Small workshops with a 480 V three-phase supply often buy machines built for 240 V, with a few 120 V accessories. They need a floor-standing, three-phase dry-type transformer that works indoors, all day, beside people. An electrician installs it and visits rarely. It is a mid-priced product: cost matters, but so does a long life.

The supply comes by a 20 mm four-core cord with a 50 A locking plug. The load's wires leave by 1 in rigid conduit. We fit both to the same long face, with a conduit stub about half a metre high. The installer must reach every terminal and voltage adjustment with both in place.

The maker is a general electrical equipment firm. It has sheet-metal, machining, welding, painting, winding and test shops, and buys castings, mouldings, profiles, insulation, cable and fasteners.

| Target | Value |
|---|---|
| Yearly volume | 400 |
| Output | 30 kVA continuous, 60 Hz, 240 V three-phase |
| 120 V load | up to 1.5 kVA |
| Lasting supply voltage | 460 to 500 V, no-load output within 2% |
| Size without cord and conduit | at most 750 wide, 400 deep, 800 mm high |
| Mass | at most 150 kg |
| Lifting and transport | twice its own weight |
| Cord reach | at least 4 m |
| Pull on the conduit stub's end | 100 N |
| Enclosure | Type 1; keeps out a 12.5 mm probe |
| Bare live metal to enclosure | at least 12.7 mm |
| Mean winding rise, full load, 40 °C room | at most 150 K |
| Field-wire terminals, same conditions | at most 90 °C |

**Design reasoning**

## Currents and connection

30 kVA draws 36 A at 480 V and delivers 72 A at 240 V. In a delta each winding carries less: 30,000 / (3 × 480) = 20.8 A in the primary and 41.7 A in the secondary.

The 120 V need settles the secondary. The midpoint of one 240 V delta winding gives 120 V to both its ends.

| Choice | Alternative | Why it loses |
|---|---|---|
| Delta secondary, one winding tapped at its middle | Star | 240 / √3 = 139 V to neutral, not 120 |
| Aluminium strip | Copper strip | Equal resistance needs 0.61 of the section, but about twice the mass, at a higher price |
| Cooling ducts at front and back of each coil | Ducts all round | Three 10 mm ducts on each side widen a coil by 60. The core grows by 120 and, with the same room at its ends, the case grows from 640 over its earth stud to 760, past the limit. The yokes gain 11 kg |
| Terminals on the far face | Terminals behind conduit and cord | A panel there can't be lifted off forwards |

## A core without bolt holes

At 2.4 V a turn the secondary has 100 turns and the primary 200 on its middle tap. Limbs and yokes are 60 × 105. With a stacking factor of 0.96, flux density is 2.4 / (4.44 × 60 × 0.00605) = 1.49 T. A 9 mm bolt hole through a yoke would raise that locally to 1.75 T. So the clamp bolts pass beyond the yokes' ends, and the core stands on two sleeved bolts beneath it.

Five taps, five turns apart, cover 456 to 504 V in steps of 12 V. Each tap is the winding's own 6 mm strip, looped round a 10 mm long eyelet. The eyelet stands proud of the strip, so the bolt squeezes the eyelet and not the strip or its weld.

## Coils that stay open to air

Strip of 7 × 3 carries 2.0 A/mm² in the secondary, and 6 × 1.8 carries 1.9 in the primary. Taut strip runs straight between its supports. Sticks set inward from the corners would let it close part of each duct, so the sticks stand on the corners and their round heads form the next layer's corners.

A coil measures 131 × 240 × 216. On a 144 pitch, neighbours stand 13 apart. Air enters through 75 slots in the raised floor (0.037 m²) and leaves through 120 in the cover's skirts (0.059 m²). All are 10 wide, which stops the probe.

## Cool lugs, reached from the far side

The lugs hang below a laminate bar on long aluminium tabs. An aramid shield behind the bar keeps the coils' exhaust off them. Each lug is bolted through metal only, onto a steel nut plate, so no electrical joint relies on laminate staying tight.

The lugs reach further out than a flat panel would allow, so the service panel is dished by 26. The worst case is a full 11 mm window: the set screw then stands 31.5 above the tab. The panel is 44.8 away, which leaves 13.3.

The near panel is flat and slides out sideways behind skirt and lip, because the conduit stands before it.

## Carrying the weight and the conduit

I take 950 N for core and coils and 1,280 N for the whole, and double both for jolts. Four clamp feet on rubber pads then carry 475 N each. The web above a foot sees 475 × 51.5 N mm over 80 × 3² / 6 = 120 mm³, or 204 MPa. S235 yields at 235, so this is the tightest section I have worked out.

The upper clamps follow four tie rods down and press each coil through blocks and silicone pads. The pads take up differences in height and later shrinkage.

A 100 N pull on the conduit, 567 from the entry, makes 57 N m. The 1.5 lip can't take that alone. A 6 mm doubler behind it has sixteen times the section modulus for the same width. It is welded to a base rail, a ledge and a gusset. With half the moment going each way, its net section of 49.5 × 6 sees about 95 MPa.

## Materials and processes at 400 a year

Few pieces repay press tools. Sheet work uses standard punches, laser and brake.

| Pieces | Material | Process and what it asks |
|---|---|---|
| Cover, floor pan, end walls | Steel DC01 | Turret punching for slots and knockouts, bending, powder coat |
| Panels, base rails | Steel DC01 | Laser, bending where needed, powder coat |
| Stays, ledges, doubler, gusset | Mild steel S235 | Sawn or laser-cut, welded |
| Yokes, limbs | Grain-oriented steel | Sheared strips, so straight cuts only |
| Clamps, bar arms | Mild steel S235, 3 mm | Laser, bending, paint |
| Windings | Aluminium strip, aramid-covered | Layer-wound, varnished |
| Coil tubes; barriers and collars | Resin-bonded glass cloth; aramid | Wound to the coil's shape |
| Duct sticks, blocks, wedges | Pultruded GRP | Sawn; upper blocks routed |
| Leads, link, tabs | Aluminium 1350 | Laser, bending, TIG welding |
| Lugs | Aluminium 6101-T6 | Sawn extrusion, drilled, tapped, broached, tinned |
| Tap eyelets | Aluminium 6061-T6 | Turned |
| Terminal bar | GPO-3 laminate | Sawn, drilled, tapped |
| Boards, heat shield; pads | Aramid; rubber or silicone | Steel-rule die |

Bought parts are the fasteners, weld nuts and studs, tie rods, ring terminals, sleeving, cord and its tie, wire, plug, connector, elbow, conduit and bushing.

## Order of assembly

1. Weld and coat the base.
2. Wind each coil from the tube outward, welding leads and eyelets to the strip before their turns are laid.
3. Stack the lower yoke and limbs between the lower clamps, then lower and wedge the coils.
4. Close the top yoke. Draw the tie rods down, and only then tighten the upper clamp bolts.
5. Weld on the tabs and link and fit the bar and shield. Varnish and bake with the contact faces masked.
6. Fit lugs and jumpers, and test.
7. Lower the assembly onto its mounts and fit the cable entries and the cover. Tie up the cord, lead its cores to their lugs, and close the panels.

## Check against the brief

| Target | Verdict |
|---|---|
| 400 a year | Not shown: that is 1,200 coils a year; shop hours and cost are to be worked out before release |
| 30 kVA at 240 V | Sized for it; heat run to come |
| 1.5 kVA at 120 V | To be tested: 12.5 A from the midpoint, most of it through half a winding that may already carry 41.7 A; needs its own breaker. The strip is sized for 41.7 A, so the rise at up to 54 A must be worked out first, and the strip enlarged if it runs too hot |
| Supply 460 to 500 V | Met: half a 12 V step is 1.3% |
| 750 × 400 × 800 | Met: about 640 × 349 × 710 over studs and screw heads |
| 150 kg | Met: 113 kg nominal, and 130 kg taken for lifting; to be weighed |
| Twice its weight | To be tested: 204 MPa at the clamp feet |
| Cord reach 4 m | Met once the cord is untied: 4.6 m from entry to plug |
| 100 N on conduit | To be tested: about 95 MPa in the doubler; against a sideways pull, up to 57 N m, only the locknut's grip keeps the elbow from turning. Calculate that grip before release; if it falls short, the conduit needs a bracket to the case |
| 12.5 mm probe | Met once the installer carries the conduit on: 10 mm slots |
| Live metal 12.7 | Not shown: 13.3 at a lug with the largest wire, at nominal sizes. The 0.6 to spare is thin on rubber mounts, so it is to be measured on the first unit; before that, add up sway and sheet tolerances, and deepen the dish if they exceed it |
| Rise 150 K | To be tested: estimate 139 K |
| Terminals 90 °C | To be tested: estimate 85 °C, a thin margin |
| Reach with cord and conduit fitted | Met: the installer's lugs, the taps and the jumpers' upper ends lie 189 to 425 high, in a far-side opening from 154 to 527 |
| Long life | Not shown: windings average 179 °C at the estimated rise; their hottest spot is still to be compared with the insulation's 220 °C |
| Beside people | Open: hum and panel temperature need figures, and the buyer's limits |

I accept some weak spots. Service needs room on the far side, and the near panel needs 620 beside the case. The cord's tie must be cut before the cover lifts. Full-load loss is 1,290 W, or 4.3% of the rating, so any market with a minimum efficiency must be checked before sale. This one stays open: the USA requires 98.23% at 35% load. Work that out before release; a miss means more strip or core steel.

design.py (build123d, millimetres) builds the pieces and their assembly, and ends with product, the parts list, where each made piece names the folder of its shop programs. Its other words: bodies: what moves as one, the first standing still; joins: how the copies of a body hold; joints: a tree, each at 0 in the pose drawn; after: joints that move first; order: each copy with the way it comes from, and how far; show: about six seconds of the product at work; comes_out: pulls right out; slack: loose by nature, but captive; in_place: wound, tied or threaded where it sits; yearly: how many are made in a year; spec: the ratings, loads, sizes and flows of such a product; tools: tool points with their payload; harnesses: wires and cables with their ends, holds and runs, cut to length. Part 1 of 3:

FILE: design.py
"""Ventilated dry-type transformer: 30 kVA, three-phase, 480 V delta to 240/120 V delta, in a Type 1 case."""

from math import radians, tan

from build123d import *


SIDES = (-1, 1)

# Case
CASE_W, CASE_D, CASE_H = 610, 320, 705
SKIN = 1.5  # cover, panels and pan; also their inside bend radius
WALL = 2  # end walls and rails; also their inside bend radius
FLOOR_Z = 50  # underside of the pan
LIP_Z = 154  # top edge of the pan's lips
SKIRT_Z = 527  # lower edge of the cover's skirts
PANEL_Z, PANEL_H, PANEL_CORNER, PANEL_PLAY = 146, 420, 5, 1.2  # the near panel laps behind lip and skirt, with room for powder and weld pull
PANEL_Y = CASE_D / 2 - 2 * SKIN - PANEL_PLAY  # face of the flanges on which the panels lie
SEAM, DISH, DISH_TUCK = 1, 26, 10  # lugs and taps face the far side, away from conduit and cord, behind a dished service panel
SERVICE_H = SKIRT_Z - SEAM - LIP_Z
FLANGE_W = 22
FOOT_W, FOOT_L = 42, 302
ANCHOR_D, ANCHOR_IN, ANCHOR_Y = 14, 22, 130
RELIEF = 2  # slit between two flanges
CORNER_GAP = 6  # the upright flanges stop short of pan and cover
PAN_FLANGE_H, PAN_FLANGE_L = 25, 296
PAN_NOTCH = 6  # the walls pass down through the ends of the floor
SLOT_L, SLOT_W = 51, 10
SLOT_PITCH, ROW_PITCH = 59, 18.5
VENT_COLUMNS, VENT_ROWS, VENT_TOP_Z = 10, 6, 666
INLET_COLUMNS, INLET_ROWS = 5, 15
SLING_Y, SLING_Z = 105, 685  # slots for lifting straps in the end walls
SCREW_IN = 11  # case screws, from the ends
SCREW_X = CASE_W / 2 - SCREW_IN
TOP_SCREW_Y, PANEL_SCREW_Z, LIP_SCREW_Z = 95, 555, 100
SCREW_D, SCREW_L, SCREW_CLEAR = 5, 12, 7
EARTH_SCREW_Z, EARTH_SCREW_CLEAR = 498, 6  # a small pan head on each panel, whose toothed washer earths it
SERVICE_SCREW_Z = 182  # the service panel's lower screws
SERVICE_HOLES = [(SCREW_X, EARTH_SCREW_Z), *[(s * SCREW_X, SERVICE_SCREW_Z) for s in SIDES]]
STAY_L = CASE_W - 2 * FLANGE_W  # the stays lie flush between the walls' flanges, as the near panel's track
STAY_H, STAY_D, STAY_T, STAY_R = 20, 10, 1.5, 2
STAY_ZS = (PANEL_Z + STAY_H / 2, 520)
LEDGE_W, LEDGE_T = 12, 3
NAMEPLATE_W, NAMEPLATE_H, NAMEPLATE_T, NAMEPLATE_Z = 130, 90, 0.5, 440
M6_CLEAR, M8_CLEAR, M10_CLEAR = 6.6, 9, 11
STUD_CLEAR = 8  # clears the flange of an ISO 13918 stud M6

# Base rails and rubber mounts
RAIL_X, RAIL_W, RAIL_H, RAIL_BRIM = 222, 58, 18, 20  # low enough for the cables to enter over the mounts
RAIL_L = CASE_D - 4 * SKIN - 1  # up to the bends of the lips, which carry the weight to the walls
MOUNT_Y, MOUNT_BOLT_L, MOUNT_HOLE = 107, 35, 10.2  # outside the clamps' flanges, so that a socket comes straight down
PAD_W, PAD_T, PAD_CORNER = 50, 10, 3
CUSHION_D, CUSHION_T = 30, 5
SPACER_D, BUSH_D = 16, 22
RAIL_TOP = FLOOR_Z + SKIN + RAIL_H

# Core: mitred strips of grain-oriented steel, 1.49 T at 2.4 V a turn; no bolt passes through it
CORE_SHEET, BOOK_T, JOINT_LAP = 0.3, 3, 10  # every second book of strips is turned over, so that the mitres lap
CORE_Y, CORE_Z = 12, 110  # set back from the service side, to leave wiring room
LIMB_W, STACK, LIMB_PITCH, WINDOW_H = 60, 105, 144, 228
CORE_W = 2 * LIMB_PITCH + LIMB_W
LOWER_YOKE_Z = CORE_Z + LIMB_W / 2
UPPER_YOKE_Z = LOWER_YOKE_Z + WINDOW_H + LIMB_W
WINDOW_Z = (LOWER_YOKE_Z + UPPER_YOKE_Z) / 2
LIMB_XS = (-LIMB_PITCH, 0, LIMB_PITCH)

# Core clamps
CLAMP_T, CLAMP_L, CLAMP_FLANGE = 3, 494, 40  # the thickness is also the inside bend radius
CLAMP_IN = 20  # from the yoke's middle to the edge that faces the coils
CLAMP_RISE = 72  # from the yoke's middle to the top of the upper clamp
CLAMP_FOOT_W, CLAMP_FOOT_L, CLAMP_ARCH_R = 80, 70, 6
EAR_X, EAR_Y, EAR_L, EAR_W = 256, 21, 34, 24  # the lower clamp's ear for the bonding strap
BOARD_T, BOARD_CORNER, BOARD_NOTCH = 1.5, 2, 26
END_BOLT_X, END_BOLT_RISE = 184, 24
CARRIER_X, TONGUE_W, TONGUE_H = LIMB_PITCH / 2, 50, 17  # the core stands on two sleeved bolts, in tongues of the lower clamps
SLEEVE_D, SLEEVE_BORE = 12, 8.2
LOWER_BOLTS = [(s * x, z) for x, z in ((CARRIER_X, -(LIMB_W + SLEEVE_D) / 2), (END_BOLT_X, 0)) for s in SIDES]
UPPER_BOLTS = [(s * END_BOLT_X, z) for z in (0, END_BOLT_RISE) for s in SIDES]  # past the yoke's ends, so that the clamps can follow the coils down
ROD_X, ROD_Y, ROD_L = 226, 76, 375
HOIST_X, HOIST_RISE, HOIST_D = 206, 42, 22
EARTH_STRIP_L, EARTH_STRIP_W = 44, 24
CLAMP_Y = STACK / 2 + BOARD_T  # inner face of the webs
CLAMP_OUT = CLAMP_Y + CLAMP_T
SLEEVE_L = 2 * CLAMP_Y - 1  # short of the gap, so that the yoke takes the pressure
CLAMP_TOP = UPPER_YOKE_Z + CLAMP_RISE
SHELF_Z = LOWER_YOKE_Z + CLAMP_IN
CLAMP_FOOT_Z = RAIL_TOP + PAD_T
MOUNT_H = PAD_T + CLAMP_T + CUSHION_T

# Coils: the layers lie close at the sides, and are ducted at front and back
COIL_H, COLLAR_H, DUCT = 216, 10, 10
WINDING_H = COIL_H - 2 * COLLAR_H
BORE_W, BORE_D, BORE_R = 62, 111, 2
LAYERS = {  # from the limb outward: the duct under the layer, and its build
    "tube": (0, 2),
    "LV inner": (0, 7.5),  # two layers
    "LV outer": (DUCT, 7.5),  # two layers
    "barrier": (DUCT, 1),
    "HV inner": (0, 9.5),  # four layers
    "HV outer": (DUCT, 7),  # three layers; the last runs downward, and is tapped at every fifth turn from the 70th
}
VOLTS_A_TURN = 2.4
# Each winding is one length of strip, which runs on from its inner to its outer section where the two touch; a section is one solid
SECTION_TURNS = {"LV inner": 50, "LV outer": 50, "HV inner": 120, "HV outer": 90}
LV_WIRE, LV_AMPS = (7, 3), 41.7  # aluminium, covered with aramid paper
HV_WIRE, HV_AMPS = (6, 1.8), 20.8
STICK_W, STICK_WAIST, STICK_FLUTE, STICK_CORNER = 8, 5, 3, 0.5  # the strip runs taut from stick to stick, so the sticks stand at the corners
WEDGE_W, WEDGE_T, WEDGE_POINT = 40, (BORE_D - STACK) / 2, 45
BLOCK_Y, BLOCK_L, LOWER_BLOCK_W, UPPER_BLOCK_W = 60, 61, 20, 12
BLOCK_TOE, BLOCK_SHOULDER, BLOCK_HEAD = 10, 45, CLAMP_Y + CLAMP_FLANGE - BLOCK_Y
COIL_PAD_T, COIL_PAD_SQUEEZE, COIL_PAD_CORNER = 8, 1.5, 2  # about 250 N on each upper block
PIN_D, PIN_L, PIN_IN, PIN_HOLE, PIN_CLEAR = 4, 20, 8, 4.1, 6  # keeps block and pad under the clamp's flange
PIN_Y = BLOCK_Y + BLOCK_HEAD / 2
COIL_Z = WINDOW_Z - COIL_H / 2
COIL_TOP = COIL_Z + COIL_H
BLOCK_TOP = CLAMP_TOP - CLAMP_T - COIL_PAD_T + COIL_PAD_SQUEEZE
TAPS, TAP_XS, TAP_USED = 5, (13, -5), 2  # staggered between the rising cables; from below: 504, 492, 480, 468 and 456 V
TAP_TURNS, LAYER_TURNS, TURN_EDGE = 5, 30, 0.5
TURN_PITCH = WINDING_H / LAYER_TURNS
TAP_W, TAP_T = HV_WIRE
TAP_EYE, TAP_NECK, TAP_BEND = 14, 4, 2
EYELET_D, EYELET_L = 14, 10  # longer than the strip is wide, so that no bolt force reaches strip or weld

# Terminal bar, tabs, leads and lugs
BAR_L, BAR_H, BAR_T, BAR_Y, BAR_Z = 536, 35, 12, 132, 452
SHIELD_H, SHIELD_HOLE = 115, 8  # from the bar's top edge to just over the highest tap
SHIELD_DROP = (SHIELD_H - BAR_H) / 2
ARM_X, ARM_H, ARM_TAB, BAR_BOLT_X = 237, 30, 31, 256
TAB_T, X_TAB_W, H_TAB_W, LINK_TAB_W, TAB_BACK = 5, 24, 20, 16, 5  # the thickness is also the inside bend radius
X_TAB_X, TAB_PITCH = -20, LIMB_PITCH / 3
H_TAB_X, MID_TAB_X = X_TAB_X + TAB_PITCH, X_TAB_X + 2 * TAB_PITCH
X_LUG_DROP, JUMPER_DROP, H_LUG_DROP = 60, 27, 49  # below the bar: no joint is clamped through laminate, and the long tabs shed the leads' heat
TAB_TAIL, TAB_THREAD, LUG_HOLE = 11, 6, 6.4
TAB_SCREW_ZS, TAB_SCREW_HOLE = (-7.5, 7.5), 6.2  # two screws in close holes take the torque of a lug's set screw
NUT_PLATE_W, NUT_PLATE_T, NUT_PLATE_END, NUT_PLATE_PLAY = 20, 5, 9, 0.5
NUT_PLATE_TOP = -BAR_H / 2 - NUT_PLATE_PLAY
LEAD_W, LEAD_T, LEAD_X, LEAD_BEND, LEAD_CORNER = 10, 3, 13, 4, 2
HV_START_X = 25  # in line with the H tab
LEAD_LAP = COLLAR_H + LV_WIRE[0]  # down into the duct, onto a layer's last turn
LEAD_PLAY = 0.5  # round a start lead, in its collar
JOG_Z, JOG_ANGLE = 2, 28  # the secondary's start steps out to pass the upper clamp
LEAD_RUN = 15  # the finish leads cross over this far above the coils
CLOSING_X, MID_RUN_Y = 60, 80
FINISH_X = LIMB_PITCH + X_TAB_X - (X_TAB_W - LEAD_W) / 2
SLEEVING_T, SLEEVING_START, LV_SLEEVING_H, HV_SLEEVING_H = 0.5, 1, 60, 45  # glass sleeving, from just above the coil to short of the weld's heat
LINK_RISE, LINK_ANGLE, LINK_FOOT = 18, 75, 16
TANG_T, TANG_END, TANG_L, LUG_CORNER = 4, 8, 10, 0.5
RIB_W, RIB_H, RIB_PLAY = 3, 2, 0.5  # hooks under the tab's end, so that a lug can't turn on its one bolt
BARREL_PITCH = 14
X_LUG = dict(width=20, length=20, height=25, bore=11, bore_z=10, screw=10, screw_l=16, barrels=1, hole=LUG_HOLE, ribbed=True)  # lug M6, 8 to 2/0 AWG
H_LUG = dict(X_LUG, width=18, length=16, height=21, bore=8.5, bore_z=9, screw=8, screw_l=12)  # lug M6, 14 to 2 AWG
TWIN_LUG = dict(H_LUG, width=H_LUG["width"] + BARREL_PITCH, barrels=2)
EARTH_LUG = dict(H_LUG, hole=STUD_CLEAR, ribbed=False)
LUG_RATINGS = {X_LUG["bore"]: {"amps": 175, "mm2": 67}, H_LUG["bore"]: {"amps": 115, "mm2": 34}}
CONDUCTOR_D = {10: 4, 25: 6}  # over the crimped ferrule, by mm2
RING_W, RING_T, RING_REACH, BARREL_D, BARREL_BORE, BARREL_L = 10, 1.7, 18, 5.5, 3.8, 8  # lug M6 for 6 mm2
RING_SLANT = 45  # on the H tabs, clear of the lugs
TAB_FACE = BAR_Y + BAR_T + TAB_T
TAB_TOP = BAR_Z + BAR_H / 2 + 2 * TAB_T
LEAD_END = BAR_Y + BAR_T - TAB_T
LEAD_H = TAB_TOP - COIL_TOP
X_TAB_XS = [x + X_TAB_X for x in LIMB_XS] + [MID_TAB_X]  # X1 to X4
H_TAB_XS = [x + H_TAB_X for x in LIMB_XS]  # H1 to H3
LINK_TAB_X, LINK_STAY_X = LIMB_PITCH + CLOSING_X, X_TAB_X - TAB_PITCH
TAB_SCREWS = [(x, z) for x in X_TAB_XS + H_TAB_XS for z in TAB_SCREW_ZS] + [(LINK_TAB_X, 0), (LINK_STAY_X, 0)]

# Earthing
EARTH_PAD_Z, EARTH_PAD_L, EARTH_PAD_W, EARTH_PAD_T = 666, 80, 24, 5
OUTER_STUD_L, EARTH_PAD_HOLE = 30, 9.5  # stud M8; the pad goes over its flange
EARTH_STUD_Y, EARTH_STUD_Z, STUD_L = 100, 230, 16
BOND_X, BOND_Z = -88, 76  # a stud inside the far lip, where the secondary's midpoint is earthed
STRAP_T, STRAP_Z, STRAP_SAG = 0.5, 128, 30
STRAP_Y = -CLAMP_Y - EAR_Y

# Cable entries, 1 in trade size
ENTRY_X, ENTRY_Z, ENTRY_HOLE = 214, 119, 34.5
KNOCKOUT_D, KNOCKOUT_Y, KNOCKOUT_Z = 44, 48, 190  # in the end walls, for 1-1/4 in conduit
KNOCKOUT_STEP = 1  # each slug is sheared this far inward
PIPE_D, PIPE_BORE, PIPE_PITCH, PIPE_THREAD = 33.4, 26.6, 2.209, 16
NIPPLE_L, SHOULDER_D, SHOULDER_T = 14, 40, 5
ELBOW_OUT, ELBOW_R, ELBOW_D, HUB_D, HUB_END = 33, 24, 36, 40, 50
ELBOW_NIPPLE_L = 20  # through lip, doubler, locknut and bushing
DOUBLER_W, DOUBLER_T, DOUBLER_CORNER = 84, 6, 3  # behind the conduit's entry, from the rail up to the ledge
DOUBLER_H = PANEL_Z - LEDGE_T - RAIL_TOP
GUSSET_L, GUSSET_H, GUSSET_T, GUSSET_LAP, GUSSET_TOE = 55, 78, 3, 11, 14
CONDUIT_END, CONDUIT_LEAN, CONDUIT_MOUTH_R = 567, 30, 1
LOCKNUT_D, LOCKNUT_T = 44, 4
BUSHING_D, BUSHING_THROAT, BUSHING_THREAD, BUSHING_LIP = 40, 25, 8, 3
CONNECTOR_D, CONNECTOR_L, CONNECTOR_FLATS = 31, 12, 38

# The cord, its tie and the plug
CORD_D = 20
TIE_X, TIE_W, TIE_T, TIE_TAIL, TIE_LEAN, TIE_HEAD = 216, 4.8, 1.3, 22, 15, (7.9, 8, 5.6)
TIE_Z, TIE_EDGE = VENT_TOP_Z - 2 * ROW_PITCH, 2
STRANDS = [(-171, 645), (-171, 623), (-190, 634), (-190, 656)]  # y, z of each pass through the tie
CORD_LOOPS = {  # cut length and way of each; they hang from the tie, or lead to it
    "from connector": [750, (220, -200, 125), (250, -232, 142), (295, -248, 165), (337, -248, 186), (386, -240, 223), (414, -228, 268), (425, -214, 322), (418, -200, 384),
                       (397, -186, 462), (353, -176, 542), (292, -172, 613)],
    "large": [1420, (180, -171, 649), (145, -171, 639), (116, -171, 621), (93, -171, 589), (67, -172, 529), (46, -174, 453), (41, -176, 396), (44, -180, 339),
              (72, -188, 251), (110, -194, 202), (159, -200, 167), (218, -206, 143), (278, -210, 138), (334, -210, 149), (382, -206, 186), (417, -198, 242),
              (434, -188, 299), (430, -178, 365), (403, -172, 442), (350, -171, 531), (286, -171, 602)],
    "middle": [1200, (182, -171, 626), (141, -172, 606), (108, -172, 567), (79, -172, 499), (66, -173, 436), (70, -174, 374), (84, -174, 320), (109, -178, 261),
               (144, -182, 215), (194, -186, 185), (253, -190, 186), (296, -193, 214), (331, -197, 263), (349, -201, 319), (350, -205, 382), (345, -201, 456),
               (320, -197, 539), (274, -193, 607)],
    "small": [970, (171, -190, 634), (137, -190, 614), (114, -191, 579), (99, -192, 534), (99, -192, 479), (106, -195, 431), (130, -198, 375), (169, -200, 330),
              (217, -203, 306), (268, -206, 303), (310, -208, 328), (334, -211, 370), (346, -214, 430), (355, -208, 486), (340, -202, 551), (295, -196, 616)],
    "to plug": [290, (161, -198, 659), (115, -215, 645), (76, -226, 610), (44, -235, 561)],
}
PLUG_AT, PLUG_LEAN, PLUG_TURN = (20, -238, 495), 12, -62
PLUG_D, PLUG_L, PLUG_NECK_D, PLUG_CLAMP_L = 57, 45, 46, 24
PLUG_CAP, PLUG_DOME, PLUG_SLIT, PLUG_SCREW_X, PLUG_SCREW_HEAD = 4, 9, 3, 14, 7
BLADE_R, BLADE_W, BLADE_T, BLADE_L = 16, 10, 2, 24
BLADE_NOTCH_W, BLADE_NOTCH_L, EARTH_BLADE_L, BLADE_KEY = 3, 14, 27, 5

# Standard fasteners by thread size
PITCH = {5: 0.8, 6: 1, 8: 1.25, 10: 1.5}
FLATS = {5: 8, 6: 10, 8: 13, 10: 16}
HEAD_H = {6: 4, 8: 5.3}
NUT_H = {6: 5.2, 8: 6.8, 10: 8.4}
FLANGE_HEAD = {5: (5.4, 11.8, 1), 6: (6.6, 14.2, 1.1)}  # DIN 6921: height, flange and its edge
WELD_NUT = {5: (10, 4)}  # DIN 929: flats and height
PILOT_D, PILOT_H = {5: 7}, {5: 0.7}  # centres a weld nut in a hole of that size
PILOT_PLAY = 0.1
WELD_HEAD_D, WELD_HEAD_H = 20, 4
PAN_HEAD_D, PAN_HEAD_H, PAN_WASHER = 9.5, 3.7, (10, SCREW_D, 0.6)
WASHER_T, LARGE_WASHER_T, CONTACT_WASHER_T, MOUNT_LOCK_T = 1.6, 2.5, 1.4, 2.2
THIN_NUT_H = 4
CONICAL_WASHER_T = 1.5  # 2 high when free; drawn flat
STUD_FLANGE_D, STUD_FLANGE_H = {6: 7.5, 8: 9}, 1  # ISO 13918 PT
CLINCH_D, CLINCH_H, CLINCH_HOLE, CLINCH_SHANK = 11, 4, 8.7, 0.9
# Torques in N m: clamp nuts 2.5, tap nuts and lug bolts 6, mount nuts 18.
# The tie rods are drawn down until the coil pads are squeezed, and locked to the flanges at 20; the upper clamp nuts are tightened after them.

UP = (Align.CENTER, Align.CENTER, Align.MIN)
DOWN = (Align.CENTER, Align.CENTER, Align.MAX)


def bent(plane, middle, t, r):
    """Section of a sheet, t thick, bent at inside radius r along the corners of its middle line."""
    points = [Vector(p) for p in middle]
    ways = [(b - a).normalized() for a, b in zip(points, points[1:])]
    left, right, radii = [], [], []
    for point, a, b in zip(points, ways[:1] + ways, ways + ways[-1:]):
        across = Vector(-(a + b).Y, (a + b).X) * (t / 2 / (1 + a.dot(b)))
        left.append(point + across)
        right.append(point - across)
        if abs(turn := a.cross(b).Z) > 1e-6:
            radii += [(left[-1], r + t * (turn < 0)), (right[-1], r + t * (turn > 0))]
    with BuildSketch(plane) as section:
        Polygon(*right, *left[::-1], align=None)
        for corner, radius in radii:
            fillet(section.vertices().sort_by_distance(corner)[0], radius)
    return section.sketch


def layer(name):
    """Width, depth and corner radius of a coil layer's inside and of its outside."""
    w, d, r = BORE_W, BORE_D, BORE_R
    for key, (duct, build) in LAYERS.items():
        if duct:
            r = STICK_W / 2  # it turns round the heads of the sticks
        inside = (w, d + 2 * duct, r)
        w, d, r = w + 2 * build, d + 2 * (duct + build), r + build
        if key == name:
            return inside, (w, d, r)


def face_y(name):
    """From the limb's axis to the outer face of a coil layer at front or back."""
    return layer(name)[1][1] / 2


# ---- Case


def make_cover():
    """Top and two vented skirts; the origin is on the top face, over the middle of the case."""
    near, drop = (SKIN - CASE_D) / 2, CASE_H - SKIRT_Z
    far = PANEL_Y + SKIN / 2  # straight on the walls' flanges
    with BuildPart() as cover:
        extrude(bent(Plane.YZ, [(near, -drop), (near, -SKIN / 2), (far, -SKIN / 2), (far, -drop)], SKIN, SKIN), CASE_W / 2, both=True)
        with BuildSketch(Plane.XZ):  # the far skirt repeats the near one
            with Locations((0, VENT_TOP_Z - CASE_H - ROW_PITCH * (VENT_ROWS - 1) / 2)):
                with GridLocations(SLOT_PITCH, ROW_PITCH, VENT_COLUMNS, VENT_ROWS):
                    SlotOverall(SLOT_L, SLOT_W)
            with Locations([(s * SCREW_X, PANEL_SCREW_Z - CASE_H) for s in SIDES]):
                Circle(SCREW_CLEAR / 2)
        extrude(amount=CASE_D, both=True, mode=Mode.SUBTRACT)
        with GridLocations(2 * SCREW_X, 2 * TOP_SCREW_Y, 2, 2):
            Hole(SCREW_CLEAR / 2)
    return cover.part


def make_access_panel():
    """Flat sheet over the plain side of the coils; it stands on z = 0, with its inner face on y = 0."""
    with BuildPart() as panel:
        with BuildSketch(Plane.XZ):
            RectangleRounded(CASE_W, PANEL_H, PANEL_CORNER, align=(Align.CENTER, Align.MIN))
            with Locations([(s * SCREW_X, PANEL_SCREW_Z - PANEL_Z) for s in SIDES]):
                Circle(SCREW_CLEAR / 2, mode=Mode.SUBTRACT)
            with Locations((-SCREW_X, EARTH_SCREW_Z - PANEL_Z)):
                Circle(EARTH_SCREW_CLEAR / 2, mode=Mode.SUBTRACT)
        extrude(amount=SKIN)
    return panel.part


def make_service_panel():
    """Comes straight off, held by the sides of its dish. Its ears lie on y = 0, and its lower flange rests on the ledge, on z = 0"""
    m, x = SKIN / 2, (STAY_L - SKIN) / 2
    y, bend = -DISH - m, 2 * SKIN
    hat = [(-CASE_W / 2, -m), (-x, -m), (-x, y), (x, y), (x, -m), (CASE_W / 2, -m)]
    with BuildPart() as panel:
        extrude(bent(Plane.XY.offset(bend), hat, SKIN, SKIN), SERVICE_H - 2 * bend, dir=(0, 0, 1))
        extrude(bent(Plane.YZ, [(DISH_TUCK, m), (y, m), (y, SERVICE_H - m), (DISH_TUCK, SERVICE_H - m)], SKIN, SKIN), STAY_L / 2 - bend, both=True)
        with BuildSketch(Plane.XZ):
            with Locations([(at, z - LIP_Z) for at, z in SERVICE_HOLES]):
                Circle(SCREW_CLEAR / 2)
            with Locations((-SCREW_X, EARTH_SCREW_Z - LIP_Z)):
                Circle(EARTH_SCREW_CLEAR / 2)
        extrude(amount=SKIN, mode=Mode.SUBTRACT)
    return panel.part


def make_end_wall():
    """Outer face on x = 0. The lower flanges stand further out, against the pan's lips."""
    top, m = CASE_H - SKIN, WALL / 2
    flanges = [(CASE_D / 2 - SKIN - m, FLOOR_Z + CORNER_GAP, PANEL_Z), (PANEL_Y - m, PANEL_Z + RELIEF, top - CORNER_GAP)]
    with BuildPart() as wall:
        extrude(bent(Plane.XZ, [(FOOT_W, m), (m, m), (m, top - m), (FLANGE_W, top - m)], WALL, WALL), FOOT_L / 2, both=True)
        for y, z0, z1 in flanges:
            extrude(bent(Plane.XY.offset(z0), [(FLANGE_W, -y), (m, -y), (m, y), (FLANGE_W, y)], WALL, WALL), z1 - z0, dir=(0, 0, 1))
        with BuildSketch(Plane.XZ):
            with Locations([(SCREW_IN, z) for z in (LIP_SCREW_Z, SERVICE_SCREW_Z, EARTH_SCREW_Z, PANEL_SCREW_Z)]):
                Circle(PILOT_D[SCREW_D] / 2)
        extrude(amount=CASE_D, both=True, mode=Mode.SUBTRACT)
        with BuildSketch(Plane.YZ):
            with Locations([(s * SLING_Y, SLING_Z) for s in SIDES]):
                SlotOverall(SLOT_L, SLOT_W)
        extrude(amount=WALL, mode=Mode.SUBTRACT)
        with Locations([(SCREW_IN, s * TOP_SCREW_Y, top) for s in SIDES]):
            Hole(PILOT_D[SCREW_D] / 2, WALL)
        with Locations([(ANCHOR_IN, s * ANCHOR_Y, WALL) for s in SIDES]):
            Hole(ANCHOR_D / 2, WALL)
        with Locations([Plane((0, s * KNOCKOUT_Y, KNOCKOUT_Z), z_dir=(1, 0, 0)) for s in SIDES]):
            Cylinder(KNOCKOUT_D / 2, WALL + KNOCKOUT_STEP, align=UP)
            Cylinder(KNOCKOUT_D / 2, KNOCKOUT_STEP, align=UP, mode=Mode.SUBTRACT)
    return wall.part


def make_floor_pan():
    """Slotted floor with a lip on each long side and a welding flange at each end; underside on z = 0."""
    m, x, y, lip = SKIN / 2, CASE_W / 2 - WALL - SKIN / 2, (CASE_D - SKIN) / 2, LIP_Z - FLOOR_Z
    with BuildPart() as pan:
        extrude(bent(Plane.YZ, [(-y, lip), (-y, m), (y, m), (y, lip)], SKIN, SKIN), CASE_W / 2, both=True)
        with GridLocations(CASE_W, 0, 2, 1):
            Box(2 * PAN_NOTCH, FOOT_L + RELIEF, SKIN, align=UP, mode=Mode.SUBTRACT)
        extrude(bent(Plane.XZ, [(-x, PAN_FLANGE_H), (-x, m), (x, m), (x, PAN_FLANGE_H)], SKIN, SKIN), PAN_FLANGE_L / 2, both=True)
        with BuildSketch():
            with GridLocations(SLOT_PITCH, ROW_PITCH, INLET_COLUMNS, INLET_ROWS):
                SlotOverall(SLOT_L, SLOT_W)
        extrude(amount=SKIN, mode=Mode.SUBTRACT)
        with BuildSketch(Plane.XZ):
            with Locations([(s * SCREW_X, LIP_SCREW_Z - FLOOR_Z) for s in SIDES]):
                Circle(SCREW_CLEAR / 2)
        extrude(amount=CASE_D, both=True, mode=Mode.SUBTRACT)
        with BuildSketch(Plane.XZ):
            with Locations([(s * ENTRY_X, ENTRY_Z - FLOOR_Z) for s in SIDES]):
                Circle(ENTRY_HOLE / 2)
        extrude(amount=CASE_D, mode=Mode.SUBTRACT)
        with Locations([Plane((s * ENTRY_X, CASE_D / 2, ENTRY_Z - FLOOR_Z), z_dir=(0, -1, 0)) for s in SIDES]):  # the far entries are still shut
            Cylinder(ENTRY_HOLE / 2, SKIN + KNOCKOUT_STEP, align=UP)
            Cylinder(ENTRY_HOLE / 2, KNOCKOUT_STEP, align=UP, mode=Mode.SUBTRACT)
    return pan.part


def make_base_rail():
    """Hat section under the rubber mounts"""
    m, x, brim = WALL / 2, (RAIL_W - WALL) / 2, RAIL_W / 2 + RAIL_BRIM
    with BuildPart() as rail:
        extrude(bent(Plane.XZ, [(-brim, m), (-x, m), (-x, RAIL_H - m), (x, RAIL_H - m), (x, m), (brim, m)], WALL, WALL), RAIL_L / 2, both=True)
        with Locations([(0, CORE_Y + s * MOUNT_Y, RAIL_H) for s in SIDES]):
            Hole(MOUNT_HOLE / 2)
    return rail.part


def make_panel_stay():
    """Ties the walls' flanges together, guides the near panel, and keeps it clear of the coils when it is leant on"""
    with BuildPart() as stay:
        with BuildSketch(Plane.YZ):
            RectangleRounded(STAY_D, STAY_H, STAY_R)
            RectangleRounded(STAY_D - 2 * STAY_T, STAY_H - 2 * STAY_T, STAY_R - STAY_T, mode=Mode.SUBTRACT)
        extrude(amount=STAY_L / 2, both=True)
    return stay.part


def make_panel_ledge():
    """Stiffens the edge of a lip, and carries a panel"""
    with BuildPart() as ledge:
        Box(STAY_L, LEDGE_W, LEDGE_T)
    return ledge.part


def make_entry_doubler():
    """Takes the conduit's leverage off the lip; it stands on the middle of the rail, with the lip on y = 0"""
    with BuildPart() as doubler:
        with BuildSketch(Plane.XZ):
            RectangleRounded(DOUBLER_W, DOUBLER_H, DOUBLER_CORNER, align=(Align.CENTER, Align.MIN))
            with Locations((RAIL_X - ENTRY_X, ENTRY_Z - RAIL_TOP)):
                Circle(ENTRY_HOLE / 2, mode=Mode.SUBTRACT)
        extrude(amount=-DOUBLER_T)
    return doubler.part


def make_entry_gusset():
    """Braces the doubler, on y = 0, against the side of the rail, on x = 0"""
    with BuildPart() as gusset:
        with BuildSketch(Plane.YZ):
            Polygon((0, 0), (GUSSET_L, 0), (GUSSET_L, GUSSET_TOE), (GUSSET_TOE, GUSSET_H), (0, GUSSET_H), align=None)
        extrude(amount=-GUSSET_T)
    return gusset.part


def make_nameplate():
    """Self-adhesive rating plate on the service panel"""
    with BuildPart() as plate:
        with BuildSketch():
            RectangleRounded(NAMEPLATE_W, NAMEPLATE_H, 4)
        extrude(amount=NAMEPLATE_T)
    return plate.part


def make_earth_pad():
    """Stainless seat for an outside earth cable, welded to the left wall round its stud."""
    with BuildPart() as pad:
        with BuildSketch():
            RectangleRounded(EARTH_PAD_L, EARTH_PAD_W, 2)
            Circle(EARTH_PAD_HOLE / 2, mode=Mode.SUBTRACT)
        extrude(amount=EARTH_PAD_T)
    return pad.part


def make_isolation_pad():
    with BuildPart() as pad:
        with BuildSketch():
            RectangleRounded(PAD_W, PAD_W, PAD_CORNER)
            Circle(SPACER_D / 2, mode=Mode.SUBTRACT)
        extrude(amount=PAD_T)
    return pad.part


def make_ring(outside, bore, length):
    with BuildPart() as ring:
        Cylinder(outside / 2, length, align=UP)
        Hole(bore / 2)
    return ring.part


def make_rubber_washer():
    return make_ring(CUSHION_D, SPACER_D, CUSHION_T)


def make_rubber_bush():
    """Centres a clamp's foot on its spacer, so that no steel bridges the mount."""
    return make_ring(BUSH_D, SPACER_D, CLAMP_T)


def make_mount_spacer():
    """The mount's nut is tightened on this tube, and leaves the rubber free to damp the hum."""
    return make_ring(SPACER_D, M10_CLEAR, MOUNT_H)


def make_bonding_strap():
    """Soft copper that hangs in a loop from the lower clamp's ear to the left wall; the origin is its hole on the ear"""
    r = (CASE_W / 2 - WALL - WASHER_T - EAR_X) / 2
    with BuildPart() as strap:
        with BuildSketch(Plane.XZ):
            with Locations((r, 0)):
                SlotCenterToCenter(2 * STRAP_SAG, 2 * r, rotation=90)
                SlotCenterToCenter(2 * STRAP_SAG, 2 * (r - STRAP_T), rotation=90, mode=Mode.SUBTRACT)
        extrude(amount=EAR_W / 2, both=True)
        split(bisect_by=Plane.XY.offset(EAR_W / 2), keep=Keep.BOTTOM)
        with Locations(Plane.YZ.offset(2 * r)):
            Hole(M6_CLEAR / 2)
    return strap.part


# ---- Core and clamps


def books(hand):
    """The faces of every second book in the stack."""
    return [Plane.XZ.offset(y - STACK / 2) for y in range(BOOK_T * (hand > 0), STACK, 2 * BOOK_T)]


def make_yoke():
    """Mitred at both ends and notched for the centre limb."""
    x, h = CORE_W / 2, LIMB_W / 2
    with BuildPart() as yoke:
        for hand in SIDES:
            with BuildSketch(*books(hand)):
                with Locations((-hand * JOINT_LAP / 2, 0)):
                    Polygon((-x, -h), (x, -h), (x - LIMB_W, h), (h, h), (0, 0), (-h, h), (LIMB_W - x, h), align=None)
            extrude(amount=BOOK_T)
    return yoke.part


def make_outer_limb():
    h, z = LIMB_W / 2, WINDOW_H / 2
    with BuildPart() as limb:
        for hand in SIDES:
            with BuildSketch(*books(hand)):
                with Locations((0, hand * JOINT_LAP / 2)):
                    Polygon((-h, -z - LIMB_W), (h, -z), (h, z), (-h, z + LIMB_W), align=None)
            extrude(amount=BOOK_T)
    return limb.part


def make_centre_limb():
    """Its points lie off the middle, to meet the yokes' notches."""
    h, z = LIMB_W / 2, WINDOW_H / 2
    with BuildPart() as limb:
        for hand in SIDES:
            off = hand * JOINT_LAP / 2
            with BuildSketch(*books(hand)):
                Polygon((-off, -z - h), (h, off - z), (h, z + off), (off, z + h), (-h, z - off), (-h, -z - off), align=None)
            extrude(amount=BOOK_T)
    return limb.part


def clamp_holes(bolts):
    with BuildSketch(Plane.XZ) as holes:
        with Locations(bolts):
            Circle(M8_CLEAR / 2)
    return holes.sketch


def make_lower_clamp():
    """Channel with a shelf for the coils and a foot at each end; the origin is on the face toward the yoke, at the yoke's middle."""
    m, foot, ear_z = CLAMP_T / 2, CLAMP_FOOT_Z - LOWER_YOKE_Z, STRAP_Z - LOWER_YOKE_Z
    middle = [(-CLAMP_FLANGE, CLAMP_IN - m), (-m, CLAMP_IN - m), (-m, foot + m), (-CLAMP_FOOT_L, foot + m)]
    with BuildPart() as clamp:
        extrude(bent(Plane.YZ, middle, CLAMP_T, CLAMP_T), CLAMP_L / 2, both=True)
        with BuildSketch(Plane.XZ):  # air passes between the feet
            with Locations((0, -LIMB_W / 2)):
                RectangleRounded(CLAMP_L - 2 * CLAMP_FOOT_W, LIMB_W, CLAMP_ARCH_R, align=(Align.CENTER, Align.MAX))
                with GridLocations(2 * CARRIER_X, 0, 2, 1):
                    RectangleRounded(TONGUE_W, 2 * TONGUE_H, CLAMP_ARCH_R, mode=Mode.SUBTRACT)
        extrude(amount=CLAMP_FOOT_L, mode=Mode.SUBTRACT)
        extrude(clamp_holes(LOWER_BOLTS), CLAMP_T, mode=Mode.SUBTRACT)
        with Locations([(s * ROD_X, CLAMP_Y - ROD_Y, CLAMP_IN) for s in SIDES]):
            Hole(M8_CLEAR / 2, CLAMP_T)
        with Locations([(s * RAIL_X, CLAMP_Y - MOUNT_Y, foot + CLAMP_T) for s in SIDES]):
            Hole(BUSH_D / 2, CLAMP_T)
        extrude(bent(Plane.XY.offset(ear_z), [(ROD_X, -m), (EAR_X - m, -m), (EAR_X - m, -EAR_L)], CLAMP_T, CLAMP_T), EAR_W / 2, both=True)
        with Locations(Plane((EAR_X, -EAR_Y, ear_z), z_dir=(1, 0, 0))):
            Hole(CLINCH_HOLE / 2, CLAMP_T)
    return clamp.part


def make_upper_clamp():
    """Angle whose flange presses the coil blocks down, with two hoisting holes."""
    m = CLAMP_T / 2
    with BuildPart() as clamp:
        extrude(bent(Plane.YZ, [(-CLAMP_FLANGE, CLAMP_RISE - m), (-m, CLAMP_RISE - m), (-m, -CLAMP_IN)], CLAMP_T, CLAMP_T), CLAMP_L / 2, both=True)
        extrude(clamp_holes(UPPER_BOLTS), CLAMP_T, mode=Mode.SUBTRACT)
        with BuildSketch(Plane.XZ):
            with Locations([(s * HOIST_X, HOIST_RISE) for s in SIDES]):
                Circle(HOIST_D / 2)
        extrude(amount=CLAMP_T, mode=Mode.SUBTRACT)
        with Locations([(s * ROD_X, CLAMP_Y - ROD_Y, CLAMP_RISE) for s in SIDES]):
            Hole(M8_CLEAR / 2, CLAMP_T)
        with Locations([(x, CLAMP_Y - PIN_Y, CLAMP_RISE) for x in LIMB_XS]):
            Hole(PIN_CLEAR / 2, CLAMP_T)
    return clamp.part


def make_bar_arm():
    """Stands out from the upper clamp's web, on y = 0, and carries the terminal bar."""
    m, reach = CLAMP_T / 2, BAR_Y - BOARD_T - CLAMP_OUT
    with BuildPart() as arm:
        extrude(bent(Plane.XY, [(m, 0), (m, m - reach), (ARM_TAB, m - reach)], CLAMP_T, CLAMP_T), ARM_H / 2, both=True)
        with Locations(Plane((BAR_BOLT_X - ARM_X, -reach, 0), z_dir=(0, -1, 0))):
            Hole(M6_CLEAR / 2)
    return arm.part


def make_yoke_board():
    """Covers the yoke and its joints; the notch takes the core's earth strip."""
    with BuildPart() as board:
        with BuildSketch(Plane.XZ) as outline:
            Rectangle(CORE_W, LIMB_W)
            with Locations(((CORE_W - BOARD_NOTCH) / 2, 0)):
                Rectangle(BOARD_NOTCH, BOARD_NOTCH, mode=Mode.SUBTRACT)
            fillet(outline.vertices(), BOARD_CORNER)
        extrude(amount=BOARD_T)
    return board.part


def make_core_earth_strip():
    """Lies on an end bolt, pinched between the lower yoke and the clamp that carries the bonding strap: the core's one earth."""
    with BuildPart() as strip:
        with BuildSketch(Plane.XZ):
            with Locations(((EARTH_STRIP_W - EARTH_STRIP_L) / 2, 0)):
                RectangleRounded(EARTH_STRIP_L, EARTH_STRIP_W, 2)
            Circle(M8_CLEAR / 2, mode=Mode.SUBTRACT)
        extrude(amount=BOARD_T)
    return strip.part


def make_bolt_sleeve():
    return make_ring(SLEEVE_D, SLEEVE_BORE, SLEEVE_L)


# ---- Coils


def make_layer(name, height):
    inside, outside = layer(name)
    with BuildPart() as ring:
        with BuildSketch():
            RectangleRounded(*outside)
            RectangleRounded(*inside, mode=Mode.SUBTRACT)
        extrude(amount=height)
    return ring.part


def make_coil_tube():
    return make_layer("tube", COIL_H)


def make_barrier():
    return make_layer("barrier", COIL_H)


def make_inner_winding(name, make_start):
    with BuildPart() as winding:
        add(make_layer(name, WINDING_H))
        with Locations((0, 0, WINDING_H + COLLAR_H)):
            add(make_start())
    return winding.part


def make_lv_inner_winding():
    return make_inner_winding("LV inner", make_lv_start)


def make_lv_outer_winding():
    return make_layer("LV outer", WINDING_H)


def make_hv_inner_winding():
    return make_inner_winding("HV inner", make_hv_start)


def tap_root(k):
    """Where the k-th tap from below leaves the face of the primary."""
    return Pos(TAP_XS[k % 2], -face_y("HV outer"), (k * TAP_TURNS + 0.5) * TURN_PITCH)


def tap_loop():
    """The winding's own strip, wrapped close round an eyelet and welded to it before the turn is laid on y = 0."""
    with BuildPart() as loop:
        for grow, mode in ((TAP_T, Mode.ADD), (0, Mode.SUBTRACT)):
            with BuildSketch() as outline:
                with Locations((0, -TAP_EYE)):
                    Circle(EYELET_D / 2 + grow)
                    Rectangle(TAP_NECK + 2 * grow, TAP_EYE + TAP_T, align=(Align.CENTER, Align.MIN))
                with Locations((0, TAP_T - grow)):
                    Rectangle(EYELET_D + TAP_W, TAP_T, align=(Align.CENTER, Align.MIN))
                fillet(outline.vertices().group_by(lambda corner: abs(corner.X))[0], TAP_BEND + TAP_T - grow)
            extrude(amount=TAP_W / 2, both=True, mode=mode)
    return loop.part


def make_tap_eyelet():
    """Takes the force of the tap bolt, on two flat turned faces."""
    return make_ring(EYELET_D, M6_CLEAR, EYELET_L)


def make_hv_outer_winding():
    """The turns of its last layer lie open to the air, and five of them are looped out as taps."""
    loop = tap_loop()
    with BuildPart() as turn:
        add(make_layer("HV outer", TURN_PITCH))
        chamfer([edge for face in turn.faces().filter_by(Plane.XY) for edge in face.outer_wire().edges()], TURN_EDGE)
    with BuildPart() as winding:
        with Locations([(0, 0, n * TURN_PITCH) for n in range(LAYER_TURNS)]):
            add(turn.part)
        with Locations([tap_root(k) for k in range(TAPS)]):
            add(loop)
    return winding.part


def make_lv_inner_collar():
    return make_layer("LV inner", COLLAR_H)


def make_lv_outer_collar():
    return make_layer("LV outer", COLLAR_H)


def make_hv_inner_collar():
    return make_layer("HV inner", COLLAR_H)


def make_hv_outer_collar():
    return make_layer("HV outer", COLLAR_H)


def make_start_collar(name, x, lead_w, lead_t):
    """Its first wraps leave a gap, where the lead rises from the winding's first turn."""
    with BuildPart() as collar:
        add(make_layer(name, COLLAR_H))
        with Locations((x, -layer(name)[0][1] / 2)):
            Box(lead_w + 2 * LEAD_PLAY, 2 * (lead_t + LEAD_PLAY), COLLAR_H, align=UP, mode=Mode.SUBTRACT)
    return collar.part


def make_lv_start_collar():
    return make_start_collar("LV inner", -LEAD_X, *LV_WIRE)


def make_hv_start_collar():
    return make_start_collar("HV inner", HV_START_X, *HV_WIRE)


def stick_reach(name):
    """From the centre of a layer's corner to the centre of the head of the stick that stands on it."""
    step = layer(name)[1][2] - STICK_W / 2
    return Vector(step, step + DUCT)


def make_stick(name):
    """Dog-bone section: its hollow foot is taped onto a layer's corner, whose centre is the origin, and its round head forms the next layer's corner."""
    r, reach = layer(name)[1][2], stick_reach(name).length
    with BuildPart() as stick:
        with BuildSketch() as section:
            SlotCenterPoint((0, -reach / 2), (0, -reach), STICK_W)
            Circle(r, mode=Mode.SUBTRACT)
            fillet(section.vertices().group_by(Axis.Y)[-1], STICK_CORNER)
            with Locations((0, -(r + reach) / 2)):
                with GridLocations(STICK_WAIST + 2 * STICK_FLUTE, 0, 2, 1):
                    Circle(STICK_FLUTE, mode=Mode.SUBTRACT)
        extrude(amount=COIL_H)
    return stick.part


def make_duct_stick():
    """Fits on both sections of the secondary, whose corners are alike."""
    return make_stick("LV inner")


def make_hv_duct_stick():
    return make_stick("HV inner")


def make_coil_wedge():
    """Driven down between limb and tube; its point runs on the limb, on +y."""
    m = WEDGE_T / 2
    with BuildPart() as wedge:
        with BuildSketch(Plane.YZ):
            Polygon((m, 0), (m, COIL_H), (-m, COIL_H), (-m, WEDGE_T * tan(radians(WEDGE_POINT))), align=None)
        extrude(amount=WEDGE_W / 2, both=True)
    return wedge.part


def make_lower_block():
    with BuildPart() as block:
        Box(LOWER_BLOCK_W, BLOCK_L, COIL_Z - SHELF_Z, align=(Align.CENTER, Align.MAX, Align.MIN))
    return block.part


def make_upper_block():
    """Spreads the upper clamp's pressure over all four collars."""
    height = BLOCK_TOP - COIL_TOP
    with BuildPart() as block:
        with BuildSketch(Plane.YZ):
            Polygon((0, 0), (0, height), (-BLOCK_HEAD, height), (-BLOCK_HEAD, BLOCK_SHOULDER), (-BLOCK_L, BLOCK_TOE), (-BLOCK_L, 0), align=None)
        extrude(amount=UPPER_BLOCK_W / 2, both=True)
        with Locations((0, -BLOCK_HEAD / 2, height)):
            Hole(PIN_HOLE / 2, PIN_IN)
    return block.part


def make_coil_pad():
    """Takes up the difference between the coils' heights, and their shrinkage; drawn at its free thickness, into the clamp's flange."""
    with BuildPart() as pad:
        with BuildSketch():
            RectangleRounded(UPPER_BLOCK_W, BLOCK_HEAD, COIL_PAD_CORNER)
            Circle(PIN_D / 2, mode=Mode.SUBTRACT)
        extrude(amount=COIL_PAD_T)
    return pad.part


# ---- Leads and terminals; a lead's origin is the limb's axis at the top of its coil


def lead_section(name, t, grow, foot=None):
    """Side view of a lead: from its foot up the face of a layer, then forward onto the tabs. With grow, of its sleeving."""
    y, z = -face_y(name) - t / 2, LEAD_H + t / 2
    return bent(Plane.YZ, [*(foot or [(y, -LEAD_LAP)]), (y, z), (-LEAD_END, z)], t + 2 * grow, LEAD_BEND - grow)


def make_lv_start(grow=0):
    """The secondary's own strip, turned up on edge from its first turn and led to the X tab."""
    w, t = LV_WIRE
    y, step = -face_y("tube") - t / 2, face_y("LV inner") - face_y("tube")
    foot = [(y, -COLLAR_H), (y, JOG_Z), (y - step, JOG_Z + step / tan(radians(JOG_ANGLE)))]
    with BuildPart() as lead:
        extrude(Pos(-LEAD_X) * lead_section("LV inner", t, grow, foot), w / 2 + grow, both=True)
    return lead.part


def make_hv_start(grow=0):
    """The primary's own strip, turned up on edge from its first turn and led to the H tab."""
    w, t = HV_WIRE
    foot = [(-face_y("barrier") - t / 2, -COLLAR_H)]
    with BuildPart() as lead:
        extrude(Pos(HV_START_X) * lead_section("barrier", t, grow, foot), w / 2 + grow, both=True)
    return lead.part


def make_cranked_lead(to_x, grow):
    """Leaves the second duct, and crosses to to_x just above the coil."""
    front = [(LEAD_X, -LEAD_LAP), (LEAD_X, LEAD_RUN), (to_x, LEAD_RUN), (to_x, LEAD_H + LEAD_W)]
    with BuildPart() as lead:
        extrude(lead_section("LV outer", LEAD_T, grow), LIMB_PITCH, both=True)
        extrude(bent(Plane.XZ, front, LEAD_W + 2 * grow, LEAD_CORNER - grow), TAB_FACE, both=True, mode=Mode.INTERSECT)
    return lead.part


def make_finish_lead(grow=0):
    """Ends on the next coil's X tab, beside that coil's start lead."""
    return make_cranked_lead(FINISH_X, grow)


def make_closing_lead(grow=0):
    """The third coil's finish, which the delta link takes back to X1."""
    return make_cranked_lead(CLOSING_X, grow)


def make_midpoint_lead(grow=0):
    """From turn 50 of the centre coil to X4."""
    above = [(LEAD_X, 0), (LEAD_X, -MID_RUN_Y), (MID_TAB_X, -MID_RUN_Y), (MID_TAB_X, -TAB_FACE)]
    with BuildPart() as lead:
        extrude(lead_section("LV inner", LEAD_T, grow), LIMB_PITCH, both=True)
        extrude(bent(Plane.XY, above, LEAD_W + 2 * grow, LEAD_CORNER - grow), 2 * LEAD_H, both=True, mode=Mode.INTERSECT)
    return lead.part


def make_sleeving(make_lead, height=LV_SLEEVING_H, aside=LIMB_PITCH):
    """Drawn over a lead where it passes the clamp's edge, the bolts and the other winding."""
    with BuildPart() as sleeving:
        add(make_lead(SLEEVING_T))
        with Locations((0, 0, SLEEVING_START)):
            Box(2 * aside, 2 * LEAD_END, height - SLEEVING_START, align=UP, mode=Mode.INTERSECT)
        add(make_lead(), mode=Mode.SUBTRACT)
    return sleeving.part


def make_delta_link():
    """Bridges the other leads; the origin is the underside of its left end."""
    m, length = LEAD_T / 2, 2 * LIMB_PITCH + CLOSING_X + LEAD_X + LEAD_W
    ramp = LINK_FOOT + LINK_RISE / tan(radians(LINK_ANGLE))
    middle = [(0, m), (LINK_FOOT, m), (ramp, LINK_RISE + m), (length - ramp, LINK_RISE + m), (length - LINK_FOOT, m), (length, m)]
    with BuildPart() as link:
        extrude(bent(Plane.XZ, middle, LEAD_T, LEAD_BEND), LEAD_W / 2, both=True)
    return link.part


def make_terminal_bar():
    """Tapped for the screws of the tabs."""
    with BuildPart() as bar:
        with BuildSketch(Plane.XZ):
            Rectangle(BAR_L, BAR_H)
            with Locations(TAB_SCREWS):
                Circle(TAB_THREAD / 2, mode=Mode.SUBTRACT)
            with GridLocations(2 * BAR_BOLT_X, 0, 2, 1):
                Circle(M6_CLEAR / 2, mode=Mode.SUBTRACT)
        extrude(amount=BAR_T)
    return bar.part

def make_heat_shield():
    """Hangs behind the bar: the coils' heat rises behind it, and the lugs stand before it in air from the floor."""
    with BuildPart() as shield:
        with BuildSketch(Plane.XZ):
            RectangleRounded(BAR_L, SHIELD_H, BOARD_CORNER)
            with Locations((0, SHIELD_DROP)):
                with Locations(TAB_SCREWS):
                    Circle(SHIELD_HOLE / 2, mode=Mode.SUBTRACT)
                with GridLocations(2 * BAR_BOLT_X, 0, 2, 1):
                    Circle(M6_CLEAR / 2, mode=Mode.SUBTRACT)
        extrude(amount=-BOARD_T)
    return shield.part


def make_tab(width, *drops, rise=0):
    """Hooks over the terminal bar, and takes a bolt at each drop; the origin is on the middle line of the bar's face."""
    m, top, tail = TAB_T / 2, TAB_TOP + rise - BAR_Z, max(drops) + TAB_TAIL
    with BuildPart() as tab:
        extrude(bent(Plane.YZ, [(-m, -tail), (-m, top - m), (BAR_T + TAB_BACK, top - m)], TAB_T, TAB_T), width / 2, both=True)
        with BuildSketch(Plane.XZ):
            with Locations([(0, -drop) for drop in drops]):
                Circle(M6_CLEAR / 2)
        extrude(amount=TAB_T, mode=Mode.SUBTRACT)
    return tab.part


def make_terminal_tab(width, *drops):
    with BuildPart() as tab:
        add(make_tab(width, *drops))
        with Locations([Plane((0, -TAB_T, z), z_dir=(0, -1, 0)) for z in TAB_SCREW_ZS]):
            Hole(TAB_SCREW_HOLE / 2, TAB_T)
    return tab.part


def make_x_tab():
    return make_terminal_tab(X_TAB_W, X_LUG_DROP)


def make_h_tab():
    return make_terminal_tab(H_TAB_W, JUMPER_DROP, H_LUG_DROP)


def make_link_tab():
    """Anchors the closing lead and the delta link's right end on the bar."""
    return make_tab(LINK_TAB_W, 0)


def make_link_stay():
    """Braces the delta link, whose free span would ring with the core's 120 Hz."""
    return make_tab(LINK_TAB_W, 0, rise=LEAD_T + LINK_RISE)


def make_nut_plate(*drops):
    """Backs a tab, and spreads the lug bolt's pull over the soft aluminium; the bar's lower edge keeps it from turning"""
    with BuildPart() as plate:
        with BuildSketch(Plane.XY.offset(NUT_PLATE_TOP)):
            Rectangle(NUT_PLATE_W, NUT_PLATE_T, align=(Align.CENTER, Align.MIN))
        extrude(amount=-max(drops) - NUT_PLATE_END - NUT_PLATE_TOP)
        with Locations([Plane((0, 0, -drop), z_dir=(0, -1, 0)) for drop in drops]):
            Hole(TAB_THREAD / 2)
    return plate.part


def make_x_nut_plate():
    return make_nut_plate(X_LUG_DROP)


def make_h_nut_plate():
    return make_nut_plate(JUMPER_DROP, H_LUG_DROP)


def lug_profile(lug):
    """The extrusion that a lug is sawn from: tang, box and rib."""
    back, height = -TANG_L - lug["length"], lug["height"]
    with BuildSketch(Plane.YZ) as profile:
        Polygon((back, 0), (TANG_END, 0), (TANG_END, TANG_T), (-TANG_L, TANG_T), (-TANG_L, height), (back, height), align=None)
        if lug["ribbed"]:
            with Locations((-TAB_TAIL - RIB_PLAY, 0)):
                Rectangle(RIB_W, RIB_H, align=Align.MAX)
        fillet(profile.vertices(), LUG_CORNER)
    return profile.sketch


def barrel_xs(lug):
    return [(n - (lug["barrels"] - 1) / 2) * BARREL_PITCH for n in range(lug["barrels"])]


def window_r(lug):
    """Corner radius of the square wire window: its flat floor is as wide as the screw's point, which can close right down on it."""
    return (lug["bore"] - lug["screw"]) / 2 + PITCH[lug["screw"]]


def make_lug(lug):
    """Set-screw box lug; it sits on z = 0 with its fixing hole at the origin, and the wires enter from -y."""
    with BuildPart() as body:
        extrude(lug_profile(lug), lug["width"] / 2, both=True)
        with BuildSketch(Plane.XZ):
            with Locations([(x, lug["bore_z"]) for x in barrel_xs(lug)]):
                RectangleRounded(lug["bore"], lug["bore"], window_r(lug))
        extrude(amount=TANG_L + lug["length"], mode=Mode.SUBTRACT)
        with Locations([(x, -TANG_L - lug["length"] / 2, lug["height"]) for x in barrel_xs(lug)]):
            Hole(lug["screw"] / 2, lug["height"] - lug["bore_z"])
        Hole(lug["hole"] / 2)
    return body.part


def make_x_lug():
    return make_lug(X_LUG)


def make_h_lug():
    return make_lug(H_LUG)


def make_neutral_lug():
    """One barrel for the load's neutral, and one for the bond to the case."""
    return make_lug(TWIN_LUG)


def make_earth_lug():
    return make_lug(EARTH_LUG)


# ---- Bought parts


def make_hex_bolt(d, length):
    with BuildPart() as bolt:
        with BuildSketch():
            RegularPolygon(FLATS[d] / 2, 6, major_radius=False)
        extrude(amount=HEAD_H[d])
        Cylinder(d / 2, length, align=DOWN)
        chamfer(bolt.edges().group_by(Axis.Z)[0], 0.6)
    return bolt.part


def make_tie_rod():
    with BuildPart() as rod:
        Cylinder(4, ROD_L, align=DOWN)
    return rod.part


def make_block_pin():
    with BuildPart() as pin:
        Cylinder(PIN_D / 2, PIN_L, align=UP)
    return pin.part


def make_flange_bolt(d, length):
    head, flange, edge = FLANGE_HEAD[d]
    with BuildPart() as bolt:
        with BuildSketch():
            RegularPolygon(FLATS[d] / 2, 6, major_radius=False)
        extrude(amount=head)
        Cylinder(flange / 2, edge, align=UP)
        Cylinder(d / 2, length, align=DOWN)
        chamfer(bolt.edges().group_by(Axis.Z)[0], 0.6)
    return bolt.part


def make_nut(d, flats, height):
    with BuildPart() as nut:
        with BuildSketch():
            RegularPolygon(flats / 2, 6, major_radius=False)
            Circle(d / 2, mode=Mode.SUBTRACT)
        extrude(amount=height)
    return nut.part


def make_weld_nut(d):
    with BuildPart() as nut:
        add(make_nut(d, *WELD_NUT[d]))
        Cylinder((PILOT_D[d] - PILOT_PLAY) / 2, PILOT_H[d], align=DOWN)
        Hole(d / 2)
    return nut.part


def make_clinch_nut():
    with BuildPart() as nut:
        Cylinder(CLINCH_D / 2, CLINCH_H, align=UP)
        Cylinder(CLINCH_HOLE / 2, CLINCH_SHANK, align=DOWN)
        Hole(TAB_THREAD / 2)
    return nut.part


def make_set_screw(d, length):
    with BuildPart() as screw:
        Cylinder(d / 2, length, align=DOWN)
        chamfer(screw.edges().group_by(Axis.Z)[0], PITCH[d])
        with BuildSketch():
            RegularPolygon(d / 4, 6, major_radius=False)
        extrude(amount=-0.4 * length, mode=Mode.SUBTRACT)
    return screw.part


def make_lock_washer(outside, bore, t):
    with BuildPart() as washer:
        Cylinder(outside / 2, t, align=UP)
        Hole(bore / 2)
        with Locations(Location((outside / 2, 0, t / 2), (30, 0, 0))):
            Box(outside / 2, 0.4, 4 * t, mode=Mode.SUBTRACT)
    return washer.part


def make_toothed_washer(outside, bore, t):
    with BuildPart() as washer:
        with BuildSketch():
            Circle(outside / 2)
            Circle(bore / 2, mode=Mode.SUBTRACT)
            with PolarLocations(outside / 2, 12):
                Rectangle(outside / 6, outside / 12, mode=Mode.SUBTRACT)
        extrude(amount=t)
    return washer.part
